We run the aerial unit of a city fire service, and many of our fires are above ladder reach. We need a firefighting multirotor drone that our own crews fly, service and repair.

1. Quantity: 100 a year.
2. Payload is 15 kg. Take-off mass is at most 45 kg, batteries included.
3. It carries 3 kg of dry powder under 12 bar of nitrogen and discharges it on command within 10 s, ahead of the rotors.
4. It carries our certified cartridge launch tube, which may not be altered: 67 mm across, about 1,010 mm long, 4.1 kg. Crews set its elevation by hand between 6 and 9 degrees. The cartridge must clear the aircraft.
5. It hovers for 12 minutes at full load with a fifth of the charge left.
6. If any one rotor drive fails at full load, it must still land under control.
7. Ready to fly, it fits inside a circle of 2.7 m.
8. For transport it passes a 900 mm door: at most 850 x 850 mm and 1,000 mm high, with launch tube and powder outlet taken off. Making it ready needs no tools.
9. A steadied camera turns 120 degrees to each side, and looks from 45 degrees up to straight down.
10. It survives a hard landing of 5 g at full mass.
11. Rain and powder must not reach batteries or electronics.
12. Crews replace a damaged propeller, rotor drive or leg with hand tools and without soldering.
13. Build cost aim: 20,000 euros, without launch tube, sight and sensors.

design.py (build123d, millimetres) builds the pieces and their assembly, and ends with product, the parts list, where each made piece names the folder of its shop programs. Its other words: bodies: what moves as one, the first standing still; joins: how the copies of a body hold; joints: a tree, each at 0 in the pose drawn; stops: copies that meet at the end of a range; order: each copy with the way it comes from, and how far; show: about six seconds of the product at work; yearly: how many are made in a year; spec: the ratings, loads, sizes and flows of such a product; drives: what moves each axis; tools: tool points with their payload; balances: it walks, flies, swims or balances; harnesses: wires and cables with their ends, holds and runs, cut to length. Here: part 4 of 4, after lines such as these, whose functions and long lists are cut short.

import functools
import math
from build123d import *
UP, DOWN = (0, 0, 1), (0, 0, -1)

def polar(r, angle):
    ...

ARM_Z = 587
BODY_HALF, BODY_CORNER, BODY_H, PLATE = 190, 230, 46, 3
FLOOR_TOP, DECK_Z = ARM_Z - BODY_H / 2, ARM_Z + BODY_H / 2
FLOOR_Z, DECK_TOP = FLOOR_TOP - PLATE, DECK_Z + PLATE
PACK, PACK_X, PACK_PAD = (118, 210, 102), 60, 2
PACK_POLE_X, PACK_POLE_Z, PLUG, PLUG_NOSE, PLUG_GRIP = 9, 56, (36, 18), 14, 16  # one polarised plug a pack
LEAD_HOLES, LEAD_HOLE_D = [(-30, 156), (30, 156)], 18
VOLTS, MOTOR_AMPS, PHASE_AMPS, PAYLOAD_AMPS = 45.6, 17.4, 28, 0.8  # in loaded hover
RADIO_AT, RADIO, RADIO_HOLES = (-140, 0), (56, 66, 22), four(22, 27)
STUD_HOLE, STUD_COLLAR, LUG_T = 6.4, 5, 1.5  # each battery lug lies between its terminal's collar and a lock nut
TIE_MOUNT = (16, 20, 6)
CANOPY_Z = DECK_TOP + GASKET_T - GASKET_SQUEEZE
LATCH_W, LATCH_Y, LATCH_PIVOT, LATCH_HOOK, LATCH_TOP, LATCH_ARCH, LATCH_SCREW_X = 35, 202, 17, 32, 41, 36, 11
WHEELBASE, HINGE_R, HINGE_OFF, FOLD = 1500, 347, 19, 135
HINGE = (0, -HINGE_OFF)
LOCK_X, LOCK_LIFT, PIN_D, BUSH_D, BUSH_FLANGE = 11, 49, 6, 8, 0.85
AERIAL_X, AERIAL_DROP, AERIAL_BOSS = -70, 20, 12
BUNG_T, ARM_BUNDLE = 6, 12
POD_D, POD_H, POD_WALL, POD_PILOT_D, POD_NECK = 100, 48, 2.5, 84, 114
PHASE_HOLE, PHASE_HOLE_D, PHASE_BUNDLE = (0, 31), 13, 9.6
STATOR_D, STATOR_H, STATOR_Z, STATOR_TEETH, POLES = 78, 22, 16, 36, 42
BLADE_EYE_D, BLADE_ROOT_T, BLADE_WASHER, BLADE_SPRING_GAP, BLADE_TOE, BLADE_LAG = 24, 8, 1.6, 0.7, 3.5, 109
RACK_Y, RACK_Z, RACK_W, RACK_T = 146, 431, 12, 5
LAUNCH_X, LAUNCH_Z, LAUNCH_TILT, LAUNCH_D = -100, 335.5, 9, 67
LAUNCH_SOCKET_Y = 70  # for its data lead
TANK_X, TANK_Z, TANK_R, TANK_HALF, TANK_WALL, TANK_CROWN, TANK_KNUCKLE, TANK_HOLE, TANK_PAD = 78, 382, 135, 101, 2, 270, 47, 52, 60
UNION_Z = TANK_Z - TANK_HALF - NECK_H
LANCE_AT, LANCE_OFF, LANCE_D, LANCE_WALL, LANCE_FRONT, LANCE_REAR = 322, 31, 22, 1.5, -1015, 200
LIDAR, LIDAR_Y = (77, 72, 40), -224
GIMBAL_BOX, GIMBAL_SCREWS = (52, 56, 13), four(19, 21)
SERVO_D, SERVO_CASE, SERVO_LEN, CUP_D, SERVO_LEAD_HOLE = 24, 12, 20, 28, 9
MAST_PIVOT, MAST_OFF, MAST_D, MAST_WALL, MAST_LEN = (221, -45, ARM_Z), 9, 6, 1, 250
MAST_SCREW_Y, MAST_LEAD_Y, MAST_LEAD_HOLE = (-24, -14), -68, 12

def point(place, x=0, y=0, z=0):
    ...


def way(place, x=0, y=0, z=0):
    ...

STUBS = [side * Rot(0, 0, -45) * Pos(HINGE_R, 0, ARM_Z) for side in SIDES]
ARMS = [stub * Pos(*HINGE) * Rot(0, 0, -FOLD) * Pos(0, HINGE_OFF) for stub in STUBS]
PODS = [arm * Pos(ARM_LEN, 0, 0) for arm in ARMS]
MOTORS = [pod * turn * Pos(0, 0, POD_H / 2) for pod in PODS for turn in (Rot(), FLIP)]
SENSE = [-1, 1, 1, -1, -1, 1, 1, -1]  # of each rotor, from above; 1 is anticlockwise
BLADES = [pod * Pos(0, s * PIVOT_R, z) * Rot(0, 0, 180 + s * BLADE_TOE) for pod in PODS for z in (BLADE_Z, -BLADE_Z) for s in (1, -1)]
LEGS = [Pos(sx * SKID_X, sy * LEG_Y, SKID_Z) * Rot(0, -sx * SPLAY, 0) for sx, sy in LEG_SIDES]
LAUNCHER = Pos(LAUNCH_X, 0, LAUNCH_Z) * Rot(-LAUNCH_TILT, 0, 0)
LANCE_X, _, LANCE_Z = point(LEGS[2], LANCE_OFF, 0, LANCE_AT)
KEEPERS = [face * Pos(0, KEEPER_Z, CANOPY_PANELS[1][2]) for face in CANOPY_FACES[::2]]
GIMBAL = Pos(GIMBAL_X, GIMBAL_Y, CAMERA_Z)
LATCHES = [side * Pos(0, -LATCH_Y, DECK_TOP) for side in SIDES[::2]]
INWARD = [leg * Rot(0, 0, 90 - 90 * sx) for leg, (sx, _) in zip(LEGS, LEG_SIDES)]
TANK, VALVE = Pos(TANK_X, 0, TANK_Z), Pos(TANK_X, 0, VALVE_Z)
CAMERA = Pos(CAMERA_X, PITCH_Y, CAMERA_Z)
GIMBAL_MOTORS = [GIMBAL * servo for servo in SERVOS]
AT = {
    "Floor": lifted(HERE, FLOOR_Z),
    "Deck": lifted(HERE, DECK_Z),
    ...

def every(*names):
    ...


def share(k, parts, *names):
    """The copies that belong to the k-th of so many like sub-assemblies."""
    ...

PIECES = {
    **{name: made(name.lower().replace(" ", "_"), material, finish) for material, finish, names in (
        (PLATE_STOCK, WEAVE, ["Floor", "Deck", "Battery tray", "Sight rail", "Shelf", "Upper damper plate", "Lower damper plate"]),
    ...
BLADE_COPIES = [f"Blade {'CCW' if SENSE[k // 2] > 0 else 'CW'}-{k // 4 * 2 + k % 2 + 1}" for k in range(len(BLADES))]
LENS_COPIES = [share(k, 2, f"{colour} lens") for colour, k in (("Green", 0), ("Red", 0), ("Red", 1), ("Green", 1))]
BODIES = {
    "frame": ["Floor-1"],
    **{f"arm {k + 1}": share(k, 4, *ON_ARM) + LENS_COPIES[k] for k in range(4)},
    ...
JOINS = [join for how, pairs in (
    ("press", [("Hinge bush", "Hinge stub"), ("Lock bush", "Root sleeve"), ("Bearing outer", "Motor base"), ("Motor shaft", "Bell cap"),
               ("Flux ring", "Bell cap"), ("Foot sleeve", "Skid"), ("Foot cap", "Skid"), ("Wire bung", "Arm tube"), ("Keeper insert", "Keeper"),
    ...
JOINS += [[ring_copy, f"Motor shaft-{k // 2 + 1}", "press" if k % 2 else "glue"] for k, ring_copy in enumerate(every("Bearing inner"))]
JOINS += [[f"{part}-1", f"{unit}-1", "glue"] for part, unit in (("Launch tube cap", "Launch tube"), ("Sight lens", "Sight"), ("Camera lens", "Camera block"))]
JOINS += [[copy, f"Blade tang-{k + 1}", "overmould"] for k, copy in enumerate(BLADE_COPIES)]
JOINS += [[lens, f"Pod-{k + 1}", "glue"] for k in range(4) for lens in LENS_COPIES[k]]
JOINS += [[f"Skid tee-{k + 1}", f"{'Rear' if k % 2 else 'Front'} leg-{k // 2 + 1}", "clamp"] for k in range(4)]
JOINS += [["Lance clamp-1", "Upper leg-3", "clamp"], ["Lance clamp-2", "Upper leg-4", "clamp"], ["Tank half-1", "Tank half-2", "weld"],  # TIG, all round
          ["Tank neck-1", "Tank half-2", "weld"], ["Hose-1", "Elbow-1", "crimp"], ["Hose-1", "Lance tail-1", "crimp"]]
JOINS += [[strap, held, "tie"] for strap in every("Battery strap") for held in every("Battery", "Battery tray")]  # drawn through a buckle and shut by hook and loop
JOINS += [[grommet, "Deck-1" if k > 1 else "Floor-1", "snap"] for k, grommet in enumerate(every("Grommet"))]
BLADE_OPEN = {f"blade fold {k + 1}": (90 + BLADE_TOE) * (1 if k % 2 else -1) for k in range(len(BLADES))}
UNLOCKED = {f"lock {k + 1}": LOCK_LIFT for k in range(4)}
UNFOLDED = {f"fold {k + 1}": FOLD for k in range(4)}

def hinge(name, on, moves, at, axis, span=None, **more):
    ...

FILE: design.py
JOINTS = [
    # The lock pin holds the arm at both ends of its swing: folded through the stub's lugs, open through its tongues
    *[hinge(f"fold {k + 1}", "frame", f"arm {k + 1}", point(stub, *HINGE), UP, [0, FOLD], after={f"lock {k + 1}": LOCK_LIFT},
            holds_by=share(k, 4, "Lock pin", "Hinge stub")) for k, stub in enumerate(STUBS)],
    *[{"name": f"lock {k + 1}", "type": "slide", "on": f"arm {k + 1}", "moves": f"pin {k + 1}", "at": point(arm, LOCK_X), "axis": list(UP),
       "range": [0, LOCK_LIFT], "comes_out": True} for k, arm in enumerate(ARMS)],
    *[hinge(f"rotor {k + 1}", f"arm {k // 2 + 1}", f"bell {k + 1}", point(motor, z=STATOR_Z), UP, after={**UNFOLDED, **BLADE_OPEN})
      for k, motor in enumerate(MOTORS)],
    *[hinge(name, f"bell {k // 2 + 1}", f"blade {k + 1}", point(BLADES[k]), UP, sorted([0, angle + math.copysign(BLADE_LAG, angle)]), after=UNFOLDED,
            holds_by=[f"Blade wave spring-{k + 1}", f"Blade tang-{k + 1}"]) for k, (name, angle) in enumerate(BLADE_OPEN.items())],
    hinge("yaw", "frame", "yaw arm", point(GIMBAL_MOTORS[0], z=SERVO_CASE), UP, [-150, 150]),
    hinge("roll axis", "yaw arm", "yoke", point(GIMBAL_MOTORS[1], z=SERVO_CASE), (0, 1, 0), [-35, 35]),
    hinge("pitch", "yoke", "camera", point(GIMBAL_MOTORS[2], z=SERVO_CASE), (1, 0, 0), [-60, 110]),
    hinge("valve", "frame", "plug", point(VALVE), (1, 0, 0), [0, 90]),
    hinge("mast fold", "frame", "mast", MAST_PIVOT, (0, 1, 0), [0, 180], after={"fold 2": FOLD}, holds_by=["Mast washer-1", "Mast foot-1"]),
    *[hinge(f"latch {k + 1}", "frame", f"hook {k + 1}", point(latch, 0, -3, LATCH_PIVOT), way(latch, 1), [0, 30],
            holds_by=share(k, 2, "Latch base", "Latch hook")) for k, latch in enumerate(LATCHES)],
    {"name": "canopy lift", "type": "slide", "on": "frame", "moves": "canopy", "at": [0, 0, CANOPY_Z], "axis": list(UP), "range": [0, 120],
     "comes_out": True, "holds_by": "hand", "after": {"latch 1": 30, "latch 2": 30}},  # latched onto its gasket; a hand lifts it off its guides
]
STOPS = [{"joint": f"fold {k + 1}", "at": at, "between": share(k, 4, "Root sleeve", "Hinge stub")} for k in range(4) for at in (0, FOLD)]
STOPS += [{"joint": f"lock {k + 1}", "at": 0, "between": share(k, 4, "Lock pin", "Root sleeve")} for k in range(4)]
STOPS += [{"joint": "mast fold", "at": at, "between": ["Mast foot-1", stop]} for at, stop in ((0, "Mast bracket-1"), (180, "Mast stop pin-1"))]

# A rotor gives 0.095 N m an ampere, less 0.12 of loss: 3.3 N m at 36 A in its windings and 5.1 at 55 A, which the propeller takes at 3,500 rpm and 39 V.
DRIVES = [{"joint": f"rotor {k + 1}", "by": share(k, 8, "Stator", "Magnet ring"), "rated": 3.3, "peak": 5.1, "speed": 21000, "brake": False} for k in range(8)]
DRIVES += [{"joint": name, "by": share(k, 3, "Gimbal motor", "Gimbal motor output"), "rated": 0.05, "peak": 0.1, "speed": 180, "brake": False}
           for k, name in enumerate(("yaw", "roll axis", "pitch"))]
DRIVES += [{"joint": "valve", "by": every("Valve body", "Valve plug"), "rated": 2, "peak": 3, "speed": 90, "brake": False}]


def put(copies, side=None, travel=30, **more):
    return {"put": [copies] if isinstance(copies, str) else copies, **({"from": list(side), "travel": travel} if side else {}), **more}


def driven(copies, travel=30):
    """Screws, nuts and pins come in along their own axes; those that point one way share a step."""
    steps = {}
    for copy in copies:
        name, _, number = copy.rpartition("-")
        steps.setdefault(tuple(way(AT[name][int(number) - 1], z=1)), []).append(copy)
    return [put(group, side, travel) for side, group in steps.items()]


def group(name, steps, side, travel):
    return [{"group": name, "steps": steps}, put("@" + name, side, travel)]


LEFT, RIGHT, FRONT, REAR = (-1, 0, 0), (1, 0, 0), (0, -1, 0), (0, 1, 0)


def motor_steps(k):
    """The base goes onto the pod on a bead of flange sealant."""
    out, back, mine = way(MOTORS[k], z=1), way(MOTORS[k], z=-1), functools.partial(share, k, 8)
    bell = [put(mine("Bell cap")), put(mine("Motor shaft"), out, 60), put(mine("Flux ring"), back, 50), put(mine("Magnet ring"), back, 50)]
    return group(f"motor {k + 1}", [
        put(mine("Motor base")), put(share(2 * k, 16, "Bearing outer", "Bearing inner"), back), put(mine("Bearing spacer"), out, 40),
        put(share(2 * k + 1, 16, "Bearing outer", "Bearing inner"), out),
        put(mine("Wire bush"), out), put(mine("Stator"), out), *group(f"rotor {k + 1}", bell, out, 50), put(mine("Shaft shim"), back),
        put(mine("Circlip"), back), put(mine("Thermal pad"), back), put(mine("Speed controller"), back),
        *driven(mine("Controller screw"))], out, 40) + driven(mine("Motor screw"), 60)


def arm_steps(k):
    arm, mine = ARMS[k], functools.partial(share, k, 4)
    steps = [put(mine("Root sleeve")), put(mine("Lock bush"), DOWN), put(mine("Wire guide"), way(arm, -1), 50), put(mine("Arm tube"), way(arm, 1), 80),
             *driven(mine("Sleeve pin")), put(mine("Wire bung"), way(arm, 1)),
             put(mine("Pod"), way(arm, 1), 80), *driven(mine("Pod pin", "Pod clamp screw")), put(LENS_COPIES[k], way(arm, 1)),
             *[put(copy, way(AT["Pod plate"][2 * k + n], 1)) for n, copy in enumerate(mine("Pod plate"))], *motor_steps(2 * k + 1), *motor_steps(2 * k)]
    return [*group(f"arm {k + 1}", steps, way(arm, 0, 1), 120), *driven(mine("Hinge pin", "Hinge nut"), 70), *driven(mine("Lock pin"), 70)]


def propeller_steps(k):
    """Built and balanced on the bench, and changed as one by its four screws."""
    out, mine = way(MOTORS[k], z=1), functools.partial(share, k, 8)
    pair = (2 * k, 2 * k + 1)[::-1 if k // 2 % 2 else 1]  # the one that the other overlaps goes first
    blades = [step for n in pair for step in group(f"blade {n + 1}", [put(f"Blade tang-{n + 1}"), put(BLADE_COPIES[n], out)], out, 30)]
    steps = [put(mine("Blade hub")), *driven(mine("Blade bolt")), put(mine("Blade bush"), out), put(mine("Friction washer"), out), *blades,
             put(mine("Blade wave spring"), out), put(mine("Hub strip"), out), *driven(mine("Strip screw", "Blade nut"))]
    return group(f"propeller {k + 1}", steps, out, 8) + driven(mine("Hub screw"))


def gear_steps(side):
    down, up, mine = way(LEGS[2 * side], z=-1), way(LEGS[2 * side], z=1), functools.partial(share, side, 2)
    skid = [put(mine("Skid"))]
    for end, along in enumerate((FRONT, REAR)):
        skid += [put(share(2 * side + end, 4, name), along, 240) for name in ("Skid tee", "Foot sleeve", "Foot cap")]
    skid += [put(mine("Front leg", "Rear leg"), up, 60), put(mine("Leg saddle"), way(INWARD[2 * side], -1)), *driven(mine("Tee pin", "Tee peg", "Tee screw"))]
    clamps = [put(every("Lance clamp"), down, 50), *driven(every("Lance clamp screw"))] if side else []
    return [put(mine("Upper leg"), down, 80), put(mine("Rack collar"), down, 170), *clamps, put(mine("Leg coupler"), down, 60),
            *driven(mine("Socket pin", "Collar pin", "Coupler pin"), 10),
            *group(f"skid {side + 1}", skid, down, 70), *driven(mine("Leg knob"))]


def keeper_steps(k, side):
    return group(f"keeper {k + 1}", [put(share(k, 2, "Keeper")), put(share(k, 2, "Keeper insert"), way(KEEPERS[k], z=-1))], side, 30)


def gimbal_motor(k):
    return share(k, 3, "Gimbal motor", "Gimbal motor output")


CAMERA_STEPS = [put("Camera shell-1"), put(gimbal_motor(2), LEFT), *driven(share(2, 3, "Output screw"), 80), put("Camera pad-1", FRONT, 100),
                put(every("Camera block", "Camera lens"), FRONT, 100), put("Camera bezel-1", FRONT), *driven(every("Bezel screw"))]
YOKE_STEPS = [put("Roll yoke-1"), put(gimbal_motor(1), REAR), *driven(share(1, 3, "Output screw")), *group("camera", CAMERA_STEPS, RIGHT, 100),
              *driven(share(2, 3, "Case screw")), put("Yoke strap-1", RIGHT), *driven(every("Strap screw"))]
GIMBAL_STEPS = [put("Yaw arm-1"), put(gimbal_motor(0), UP), *driven(share(0, 3, "Output screw")), *group("yoke", YOKE_STEPS, FRONT, 100),
                *driven(share(1, 3, "Case screw")), put("Lower damper plate-1", UP), *driven(share(0, 3, "Case screw")), put(every("Damper"), UP)]
ORDER = [
    put("Floor-1"), put(share(0, 2, "Grommet") + every("Valve socket", "Tie mount"), UP), *driven(every("Valve socket screw", "Valve socket nut")),
    put(every("Leg socket", "Tank mount"), DOWN), *driven(every("Socket screw")),
    put(every("Hinge stub", "Deck post", "Board spacer", "Radio"), UP, 60), *driven(share(0, 2, "Stub screw") + every("Post screw", "Spacer screw", "Radio screw")),
    *driven(every("Hinge bush")), *driven(every("Hinge wave washer")),
    *[put(share(k, 2, "Aerial base", "Aerial whip"), DOWN) for k in range(2)],
    put(every("Wall"), UP, 60),
    *group("mast wall", [put("Mast bracket-1"), put("Mast stop pin-1", REAR), put("Mast wall-1", LEFT), put("Mast grommet-1", LEFT),
                         *driven(every("Mast bracket screw"))], UP, 60),
    *driven(share(0, 2, "Wall screw")),
    put("Mast washer-1", FRONT), *group("mast", [put("Mast foot-1"), put("Mast-1", UP), put("Antenna-1", UP)], FRONT, 20), *driven(every("Mast knob")),
    *gear_steps(0), *gear_steps(1),
    *group("power board", [put("Power board-1"), *driven(every("Power stud"))], UP, 60), *driven(every("Power nut")),
    put("Payload board-1", UP, 60), *driven(every("Board damper", "Payload board nut")), put("Flight board-1", UP), *driven(every("Flight board screw")),
    *[step for k in range(4) for step in arm_steps(k)],
    *group("tank", [put("Tank half-1"), put("Tank stem-1", UP), *group("tank bottom", [put("Tank half-2"), put("Tank neck-1", DOWN)], DOWN, 30),
                    put("Neck seal-1", DOWN), put("Union-1", DOWN), put(every("Union seal", "Union seal lip"), DOWN),
                    put(every("Valve body", "Valve plug"), DOWN), put("Elbow-1", DOWN)], DOWN, 100),
    *driven(every("Tank bolt", "Tank nut"), 45),
    put("Front rack bar-1", FRONT), put("Rear rack bar-1", REAR), *driven(every("Rack screw")),
    *group("sight", [put("Sight rail-1"), put(every("Sight post"), DOWN), *driven(every("Rail screw")), put(every("Sight", "Sight lens"), UP),
                     *driven(every("Sight screw"))], FRONT, 540),
    *driven(every("Sight post screw")),
    *group("launch unit", [put(every("Launch tube", "Launch tube cap")), put(every("Cradle saddle"), way(LAUNCHER, z=1), 50), put(every("Cradle cap"), way(LAUNCHER, z=-1), 50),
                           *driven(every("Cradle screw")), put(share(0, 2, "Front hanger", "Rear hanger"), LEFT), put(share(1, 2, "Front hanger", "Rear hanger"), RIGHT),
                           *driven(every("Cradle knob", "Cradle pivot screw"))], DOWN, 150),
    put(every("Hanger knob")[:2], path=[[0, 0, 14], [0, -400, 0]]), put(every("Hanger knob")[2:], path=[[0, 0, 14], [0, 400, 0]]),
    *group("lance", [put("Lance-1"), put("Nozzle-1", FRONT), put("Lance tail-1", REAR)], FRONT, 400), *driven(every("Lance knob"), 15),
    *group("hose", [put("Hose-1"), put(every("Ferrule"), FRONT)], REAR, 40),
    *group("sensor head", [put(every("Lidar", "Lidar lens", "Lidar window")), put("Shelf-1", DOWN), put("Gimbal controller-1", DOWN), put("Upper damper plate-1", DOWN),
                           *driven(every("Gimbal screw")), *group("gimbal", GIMBAL_STEPS, DOWN, 30)], DOWN, 60),
    *driven(every("Shelf screw")),
    *group("deck", [put("Deck-1"), put(share(1, 2, "Grommet") + ["Gasket-1"], UP), put(every("Canopy guide"), UP), *driven(every("Guide screw"))], UP, 200),
    *driven(share(1, 2, "Stub screw", "Wall screw")),
    *group("battery", [put("Battery tray-1"), put(every("Battery mat"), UP), put(every("Battery"), UP, 100), put(every("Battery strap"), in_place="threaded")], UP, 100),
    *[step for k, side in enumerate((FRONT, REAR)) for step in group(f"stop {k + 1}", [put(f"Battery stop-{k + 1}"), put(f"Stop pad-{k + 1}", side)], UP, 110)],
    *driven(every("Tray screw")), put(every("Battery plug"), REAR, 20),
    *group("canopy", [put("Canopy-1"), put("Keeper plate-1", REAR), put("Keeper plate-2", FRONT), *driven(every("Keeper plate screw")),
                      *keeper_steps(0, FRONT), *keeper_steps(1, REAR), *driven(every("Keeper screw"))], UP, 120),
    *[put(share(k, 2, "Latch base", "Latch hook"), path=[way(latch, y=-12), [0, 0, 150]]) for k, latch in enumerate(LATCHES)], *driven(every("Latch screw")),
    *[step for k in range(8) for step in propeller_steps(k)],
]

# Supply rails
#   VBAT  45.6 V from the two packs in series: 140 A in loaded hover, 200 A without end, 355 A for seconds. Each pack has a 200 A slow fuse ahead of
#         its 250 A plug, the 50 mm2 leads and the 240 A studs; each speed controller has a 35 A fuse on the power board ahead of its AWG12 feed,
#         and limits its motor to 55 A. Pulling either plug cuts the rail; the disarm command stops the motors.
#   +12V  for the payloads alone, 3.5 A, from the payload board, behind a 3 A fuse on VBAT and with 1.1 A fuses at its sockets.
#         The radio has a converter of its own there, 1 A, and each speed controller one for its gates and lamp.
#   +5V   reaches the flight board twice, through a diode each: 2 A behind the radio's converter, and 1 A from the power board, which has its own
#         fuse on VBAT. The latter feeds the satellite receiver through a 0.2 A fuse. Each board makes its own 3.3 V.
# What drives or reads each unit
#   Rotors and lamps: a speed controller each; "Motor" carries the phases, "Arm" and "Controller" the supply from the power board, and "Arm" the
#   signal from the flight board, which ends on an optocoupler.
#   Valve actuator: the payload board's switch, by "Valve feed" and "Valve lead".
#   Gimbal motors, their encoders and the camera: drivers in the motors, by "Gimbal feed" and four links between the slip rings.
#   Lidar, launch tube and radio: the payload board's bus, and the sight: a video pair to that board, each by the cable of that name. Battery current and voltage: the flight board, by "Monitor".
BUS, VIDEO = ["+12V", "CANH", "CANL", "GND"], ["CAM+", "CAM-"]
COLOURS = {"GND": "black", "CANH": "yellow", "CANL": "green", "CAM+": "white", "CAM-": "blue", "SIGHT+": "grey", "SIGHT-": "violet", "VOLTS": "white", "AMPS": "blue",
           "VALVE": "black", "U": "brown", "V": "black", "W": "grey"}


def socket(board_copy, number):
    return {"board": board_copy, "ref": f"J{number}", "keyed": "numbered label"}


def end(copy, by, at, out, place=Pos(), **more):
    return {"on": copy, "by": by, "at": point(place, *at), "out": way(place, *out),
            **{key: way(place, *value) if key in ("row", "exit") else value for key, value in more.items()}}


def tie(k, d=3, aside=0):
    return {"tie": f"Tie mount-{k + 1}", "at": point(AT["Tie mount"][k], 0, aside, TIE_MOUNT[2] + d / 2 + 0.3), "along": way(AT["Tie mount"][k], 1)}


def tape(x, y, along):
    return {"by": "tape", "on": "Floor-1", "at": [x, y, FLOOR_TOP + 0.7], "along": list(along)}


def lead(name, after, first, last, via, nets, size, amps, cover=None, place=Pos()):
    """A harness without branches. via lists free lengths, points and holds; size names single wires (AWG) or a cable and its diameter."""
    holds = {f"hold {k}": item for k, item in enumerate(via) if isinstance(item, dict)}
    run = ["a", *(f"hold {k}" if isinstance(item, dict) else point(place, *item) if isinstance(item, tuple) else item for k, item in enumerate(via)), "b"]
    cores = [[net, str(pin), str(pin), COLOURS.get(net, "red"), 0.01 if net.startswith(("CA", "SIGHT")) else amps] for pin, net in enumerate(nets, 1)]
    copper = ({"wires": [[net, "a." + pin, "b." + pin, f"{size} {colour}", load] for net, pin, _, colour, load in cores]} if isinstance(size, str)
              else {"cables": [{"kind": size[0], "d": size[1], "from": "a", "to": "b", **({"cores": cores} if cores else {"amps": amps})}]})
    return {"name": name, "after": after, "ends": {"a": first, "b": last}, "holds": holds, "runs": [{"via": run, **({"cover": cover} if cover else {})}], **copper}


def pod_plug(k, side):
    """One half of the plug pair in the pod, where a motor with its controller parts from the arm."""
    return {"by": "XT60", "body": f"arm {k // 2 + 1}", "at": point(MOTORS[k], -4, -9, 3 - POD_H / 2), "out": way(MOTORS[k], side), "row": way(MOTORS[k], 0, 1)}


def arm_harness(k):
    """Threaded through the arm on the bench, and through the stub when the arm is hung."""
    stub, arm, pod, hung = STUBS[k], ARMS[k], PODS[k], {"after": f"Hinge pin-{k + 1}"}
    round_the_pin = [point(stub, HINGE[0] + x, HINGE[1] + y) for x, y in (polar(r, angle) for r, angle in ((22, 95), (16, 25), (11, -45)))]
    ends = {"pilot": {**socket("Flight board-1", k + 2), **hung}}
    holds = {"floor": {**tie(k, ARM_BUNDLE), **hung}, "pod": {"by": f"Wire bung-{k + 1}", "at": point(AT["Wire bung"][k], z=BUNG_T / 2), "along": way(pod, 1)}}
    runs = [{"via": ["pilot", 105, "floor"], "cover": "twisted"},
            {"via": ["floor", 578, point(stub, -130), point(stub, -40, 7), *round_the_pin, point(arm, LOCK_X + 2, -11.3), point(arm, 45, -3), point(arm, 200), "pod"],
             "cover": "braid"}]
    wires = []
    for n, (level, s) in enumerate((("upper", 1), ("lower", -1))):
        controller, feed, power, signal = f"Speed controller-{2 * k + n + 1}", level + " feed", level + " power", level + " signal"
        ends |= {feed: {**socket("Power board-1", 2 * k + n + 3), **hung}, signal: socket(controller, 3),
                 power: {**pod_plug(2 * k + n, -1), "mates": f"Controller {2 * k + n + 1}.b"}}
        runs += [[feed, 56, "floor"], ["pod", 42, power],
                 {"via": ["pod", 112, point(pod, -10, -10 * s, 0), point(pod, 20, -22 * s, 0), signal], "cover": "twisted"}]
        wires += [["GND", feed + ".1", power + ".1", "AWG12 silicone black", MOTOR_AMPS],
                  [f"VBAT{2 * k + n + 1}>VBAT", feed + ".2", power + ".2", "AWG12 silicone brown", MOTOR_AMPS],
                  [f"M{2 * k + n + 1}>SIGNAL", f"pilot.{2 * n + 1}", signal + ".1", "AWG26 silicone grey", 0.01],
                  ["GND>RETURN", f"pilot.{2 * n + 2}", signal + ".2", "AWG26 silicone black", 0.01]]
    return {"name": f"Arm {k + 1}", "after": f"Pod-{k + 1}", "ends": ends, "holds": holds, "runs": runs, "wires": wires}


def pole(pack, side):
    """Plus is at -1, minus at 1."""
    return end(f"Battery plug-{pack + 1}", "solder", (side * PACK_POLE_X, PACK[1] / 2 + PLUG_GRIP, PACK_POLE_Z), REAR, AT["Battery"][pack], amps=250, mm2=50,
               after="Battery plug-1")


def stud(k):
    return end(f"Power stud-{k + 1}", "ring M6", (0, 0, STUD_COLLAR), REAR, AT["Power stud"][k], row=UP, amps=240, mm2=50)


def servo_socket(k, at, out, row):
    return end(f"Gimbal motor-{k + 1}", "JST SH 6", at, out, GIMBAL_MOTORS[k], row=row)


def slip_ring(k, at, out):
    return end(f"Gimbal motor output-{k + 1}", "lead", at, out, GIMBAL_MOTORS[k])


payload = functools.partial(socket, "Payload board-1")
PACK_AMPS, PACK_WIRE, FINE_WIRE = 8 * MOTOR_AMPS + PAYLOAD_AMPS, "50 mm2 silicone", "AWG30 PTFE"
BUS_CABLE = ("4x0.08 screened cable", 2.8)
HARNESSES = [
    *[arm_harness(k) for k in range(4)],
    *[lead(f"Motor {k + 1}", f"Speed controller-{k + 1}", end(f"Stator-{k + 1}", "lead", (*PHASE_HOLE, STATOR_Z - 3), DOWN, motor), socket(f"Speed controller-{k + 1}", 2),
           [66, (*PHASE_HOLE, -4), (4, 32, -14), (6, 23, -20)], "UVW", "AWG12 silicone", PHASE_AMPS, place=motor) for k, motor in enumerate(MOTORS)],
    *[lead(f"Controller {k + 1}", f"Speed controller-{k + 1}", socket(f"Speed controller-{k + 1}", 1),
           {**pod_plug(k, 1), "mates": f"Arm {k // 2 + 1}.{'lower' if k % 2 else 'upper'} power"}, [32], ["GND", "VBAT"], "AWG12 silicone", MOTOR_AMPS, place=motor)
      for k, motor in enumerate(MOTORS)],
    *[lead(name, "@power board", stud(k), pole(k, 1 - 2 * k), [200, (0.7 * x, y - 30, 579), (x, y, DECK_Z), (1.2 * x, y, 650)], [net], PACK_WIRE, PACK_AMPS)
      for k, (name, net, (x, y)) in enumerate(zip(("Battery minus", "Battery plus"), ("GND", "BAT+"), LEAD_HOLES))],
    lead("Battery link", "Battery plug-1", pole(0, -1), pole(1, 1), [185, (-52, 152, 684), (0, 156, 690), (52, 152, 684)], ["MID"], PACK_WIRE, PACK_AMPS),
    lead("Payload feed", "Payload board nut-1", socket("Power board-1", 11), payload(1),
         [80, (-20, -100, 600)], ["GND", "VAUX>VBAT"], "AWG20 silicone", PAYLOAD_AMPS, "twisted"),
    lead("Flight bus", "Flight board screw-1", payload(2), socket("Flight board-1", 1), [100, (0, -115, 592)], ["+5V>+5V_A", *BUS[1:]], "AWG26 silicone", 0.3, "twisted"),
    lead("Monitor", "Flight board screw-1", socket("Power board-1", 12), socket("Flight board-1", 7), [34, (0, 66, 590)], ["VOLTS", "AMPS", "GND", "+5V_B", "GND"], "AWG26 silicone", 0.3, "twisted"),
    lead("Satellite receiver", "Flight board screw-1", end("Antenna-1", "lead", (0, 0, 0), DOWN, AT["Antenna"][0]), {**socket("Flight board-1", 6), "fitted_in_place": True},
         [385, (212, -45, 576), (210, -56, 564), (203, MAST_LEAD_Y, 580), (BODY_HALF, MAST_LEAD_Y, ARM_Z), (176, MAST_LEAD_Y, ARM_Z), tie(6), 130, (118, -50, 578)],
         ["+5V_MAST", *BUS[1:]], "AWG28 PTFE", 0.1, "shrink"),
    lead("Radio", "@arm 4", payload(4), end("Radio-1", "JST GH 8", (RADIO[0] / 2, -12, 14), RIGHT, AT["Radio"][0], row=REAR),
         [165, (-48, -108, 600), (-72, -50, 594)], ["+12V_RADIO", *BUS[1:], *VIDEO, "SIGHT+", "SIGHT-"], "AWG28 PTFE", 0.7, "twisted"),
    *[lead(f"Aerial {k + 1}", "Flight board screw-1", end("Radio-1", "U.FL", (x, RADIO[1] / 2 - 3, RADIO[2]), UP, AT["Radio"][0], exit=REAR),
           end(f"Aerial base-{k + 1}", "lead", (AERIAL_X - 3, 0, -14.3), LEFT, stub), [*ties, tuple(point(stub, -135, 0, -12)), tuple(point(stub, -100, 0, -14))],
           [], ("coax", 1.13), 0.1)
      for k, (stub, x, ties) in enumerate(zip(STUBS[1:3], (20, -1), ([135, (-100, 85, 592), tape(-40, 98, RIGHT), 135, tape(85, 134, RIGHT), 139, (125, 136, 568)],
                                                                     [80, tape(-152, 102, REAR), 124, (-140, 136, 568)])))],
    lead("Sight", "Sight post screw-1", payload(5), end("Sight-1", "JST GH 4", (-6, 192, 22), FRONT, AT["Sight"][0], row=RIGHT),
         [148, (-75, -125, 598), (-96, -92, 592), tie(4, aside=1.5), 91, tie(5, aside=1.5), 170, (-97, 100, 592), (-100, 142, 562)],
         ["+12V_SIGHT", "SIGHT+", "SIGHT-", "GND"], BUS_CABLE, 0.2),
    lead("Launch tube", "Hanger knob-3", payload(6), end("Launch tube-1", "M8 4", (0, LAUNCH_SOCKET_Y, LAUNCH_D / 2 + 6), UP, LAUNCHER),
         [155, (-78, -134, 602), (-90, -95, 595), tie(4, aside=-1.5), 91, tie(5, aside=-1.5), 180, (-92, 100, 593), (-96, 142, 562), (-78, 134, 545),
          {"by": "tape", "on": "Sight-1", "at": [-77.4, 122, 508], "along": [0, -0.4, -0.9]}, 130], ["+12V_RACK", *BUS[1:]], BUS_CABLE, 0.2),
    lead("Lidar", "Shelf screw-1", payload(8), end("Lidar-1", "JST GH 4", (2, LIDAR[1] / 2, 26), REAR, AT["Lidar"][0], row=RIGHT),
         [215, (60, -150, 603), (82, -164, 566)], ["+12V_LIDAR", *BUS[1:]], BUS_CABLE, 0.25),
    lead("Gimbal feed", "Shelf screw-1", payload(7), end("Gimbal controller-1", "JST GH 6", (-14, GIMBAL_BOX[1] / 2, 6), REAR, AT["Gimbal controller"][0], row=RIGHT),
         [245, (58, -160, 600), (78, -167, 566), (66, -176, 455)], ["+12V_GIMBAL", *BUS[1:], *VIDEO], ("6x0.08 screened cable", 3.2), 0.85),
    lead("Yaw link", "@gimbal", end("Gimbal controller-1", "JST SH 6", (6, GIMBAL_BOX[1] / 2, 7), REAR, AT["Gimbal controller"][0], row=RIGHT),
         end("Gimbal motor-1", "lead", (0, 0, 0), DOWN, GIMBAL_MOTORS[0]), [95, (5, 54, 107), (2, 30, 98), (0, 4, 97)], BUS + VIDEO, FINE_WIRE, 0.7, "shrink", GIMBAL),
    lead("Roll link", "@yoke", slip_ring(0, (0, -SERVO_D / 2, 16), FRONT), servo_socket(1, (0, SERVO_D / 2, 6), REAR, RIGHT),
         [90, (0, 28, 73), (0, 59, 33)], BUS + VIDEO, FINE_WIRE, 0.6, "shrink", GIMBAL),
    lead("Pitch link", "Yoke strap-1", slip_ring(1, (-SERVO_D / 2, 0, 17), LEFT), servo_socket(2, (0, SERVO_D / 2, 6), REAR, RIGHT),
         [80, (-33, 49, 0), (-41, 30, 0)], BUS + VIDEO, FINE_WIRE, 0.5, "shrink", GIMBAL),
    lead("Camera link", "Gimbal motor-3", slip_ring(2, (0, 0, SERVO_LEN), UP), end("Camera block-1", "JST SH 6", (-18.5, -12, -6), REAR, CAMERA, row=RIGHT),
         [85, (-22, 2, 1), (-19, 20, 6), (-19, 27, 0), (-19, 20, -6)], BUS + VIDEO, FINE_WIRE, 0.35, "twisted", CAMERA),
    lead("Valve feed", "@arm 4", payload(3), end("Valve socket-1", "solder", (0, 0, PLATE + 3), UP, AT["Valve socket"][0], row=RIGHT, pitch=7.2),
         [160, (60, -88, 598), (88, -50, 588), tie(7), 140, (86, 50, 590), (62, 88, 596)], ["+12V_VALVE", "VALVE"], "AWG22 silicone", 0.5, "twisted"),
    lead("Valve lead", "Tank bolt-1", end("Valve socket-1", "XT60", (0, 0, -8), DOWN, AT["Valve socket"][0], row=RIGHT), end("Valve body-1", "lead", (-71, 0, 0), LEFT, VALVE),
         [125, (50, 104, 500), (34, 126, 465), {"tie": "Rear rack bar-1", "at": [16, 137, RACK_Z + RACK_T / 2], "along": [-0.5, 0, -0.87]},
          310, (-26, 110, 358), (-56, 55, 285), (-36, 10, 236)], ["+12V_VALVE", "VALVE"], ("2x1 cable", 5.4), 0.5),
]


def spin(turns):
    return {f"rotor {k + 1}": 360 * turns * sense for k, sense in enumerate(SENSE)}


product = {
    "name": "Fire-fighting multirotor",
    "yearly": 100,
    "pieces": PIECES,
    "bodies": BODIES,
    "joins": JOINS,
    "joints": JOINTS,
    "stops": STOPS,
    "drives": DRIVES,
    "tools": [{"on": "Floor-1", "at": [0, 0, FLOOR_Z], "payload_kg": 15}],  # tank, launch tube and optics as drawn are part of it
    "balances": True,
    "order": ORDER,
    "harnesses": HARNESSES,
    "show": [
        {"move": UNLOCKED, "seconds": 0.5},
        {"move": UNFOLDED, "seconds": 1.5},
        {"move": {**dict.fromkeys(UNLOCKED, 0), **BLADE_OPEN}, "seconds": 1},
        {"move": {**spin(2), "yaw": 60, "pitch": 45, "roll axis": 25}, "seconds": 1.5, "steady": True},
        {"move": {**spin(4), "yaw": 0, "pitch": 0, "roll axis": 0, "valve": 90}, "seconds": 1.5, "steady": True},
    ],
    "spec": {
        "grams": 39200,
        "volts": VOLTS, "watts": 6400,
        "loads": [{"in": "Tank half-1", "bar": 12}],
        "flows": [{"of": "nitrogen", "bar": 12, "in": [TANK_X, 0, UNION_Z], "out": [LANCE_X, LANCE_FRONT - 15, LANCE_Z], "open": {"valve": 90}, "shut": {"valve": 0}, "bore": 7}],
    },
}
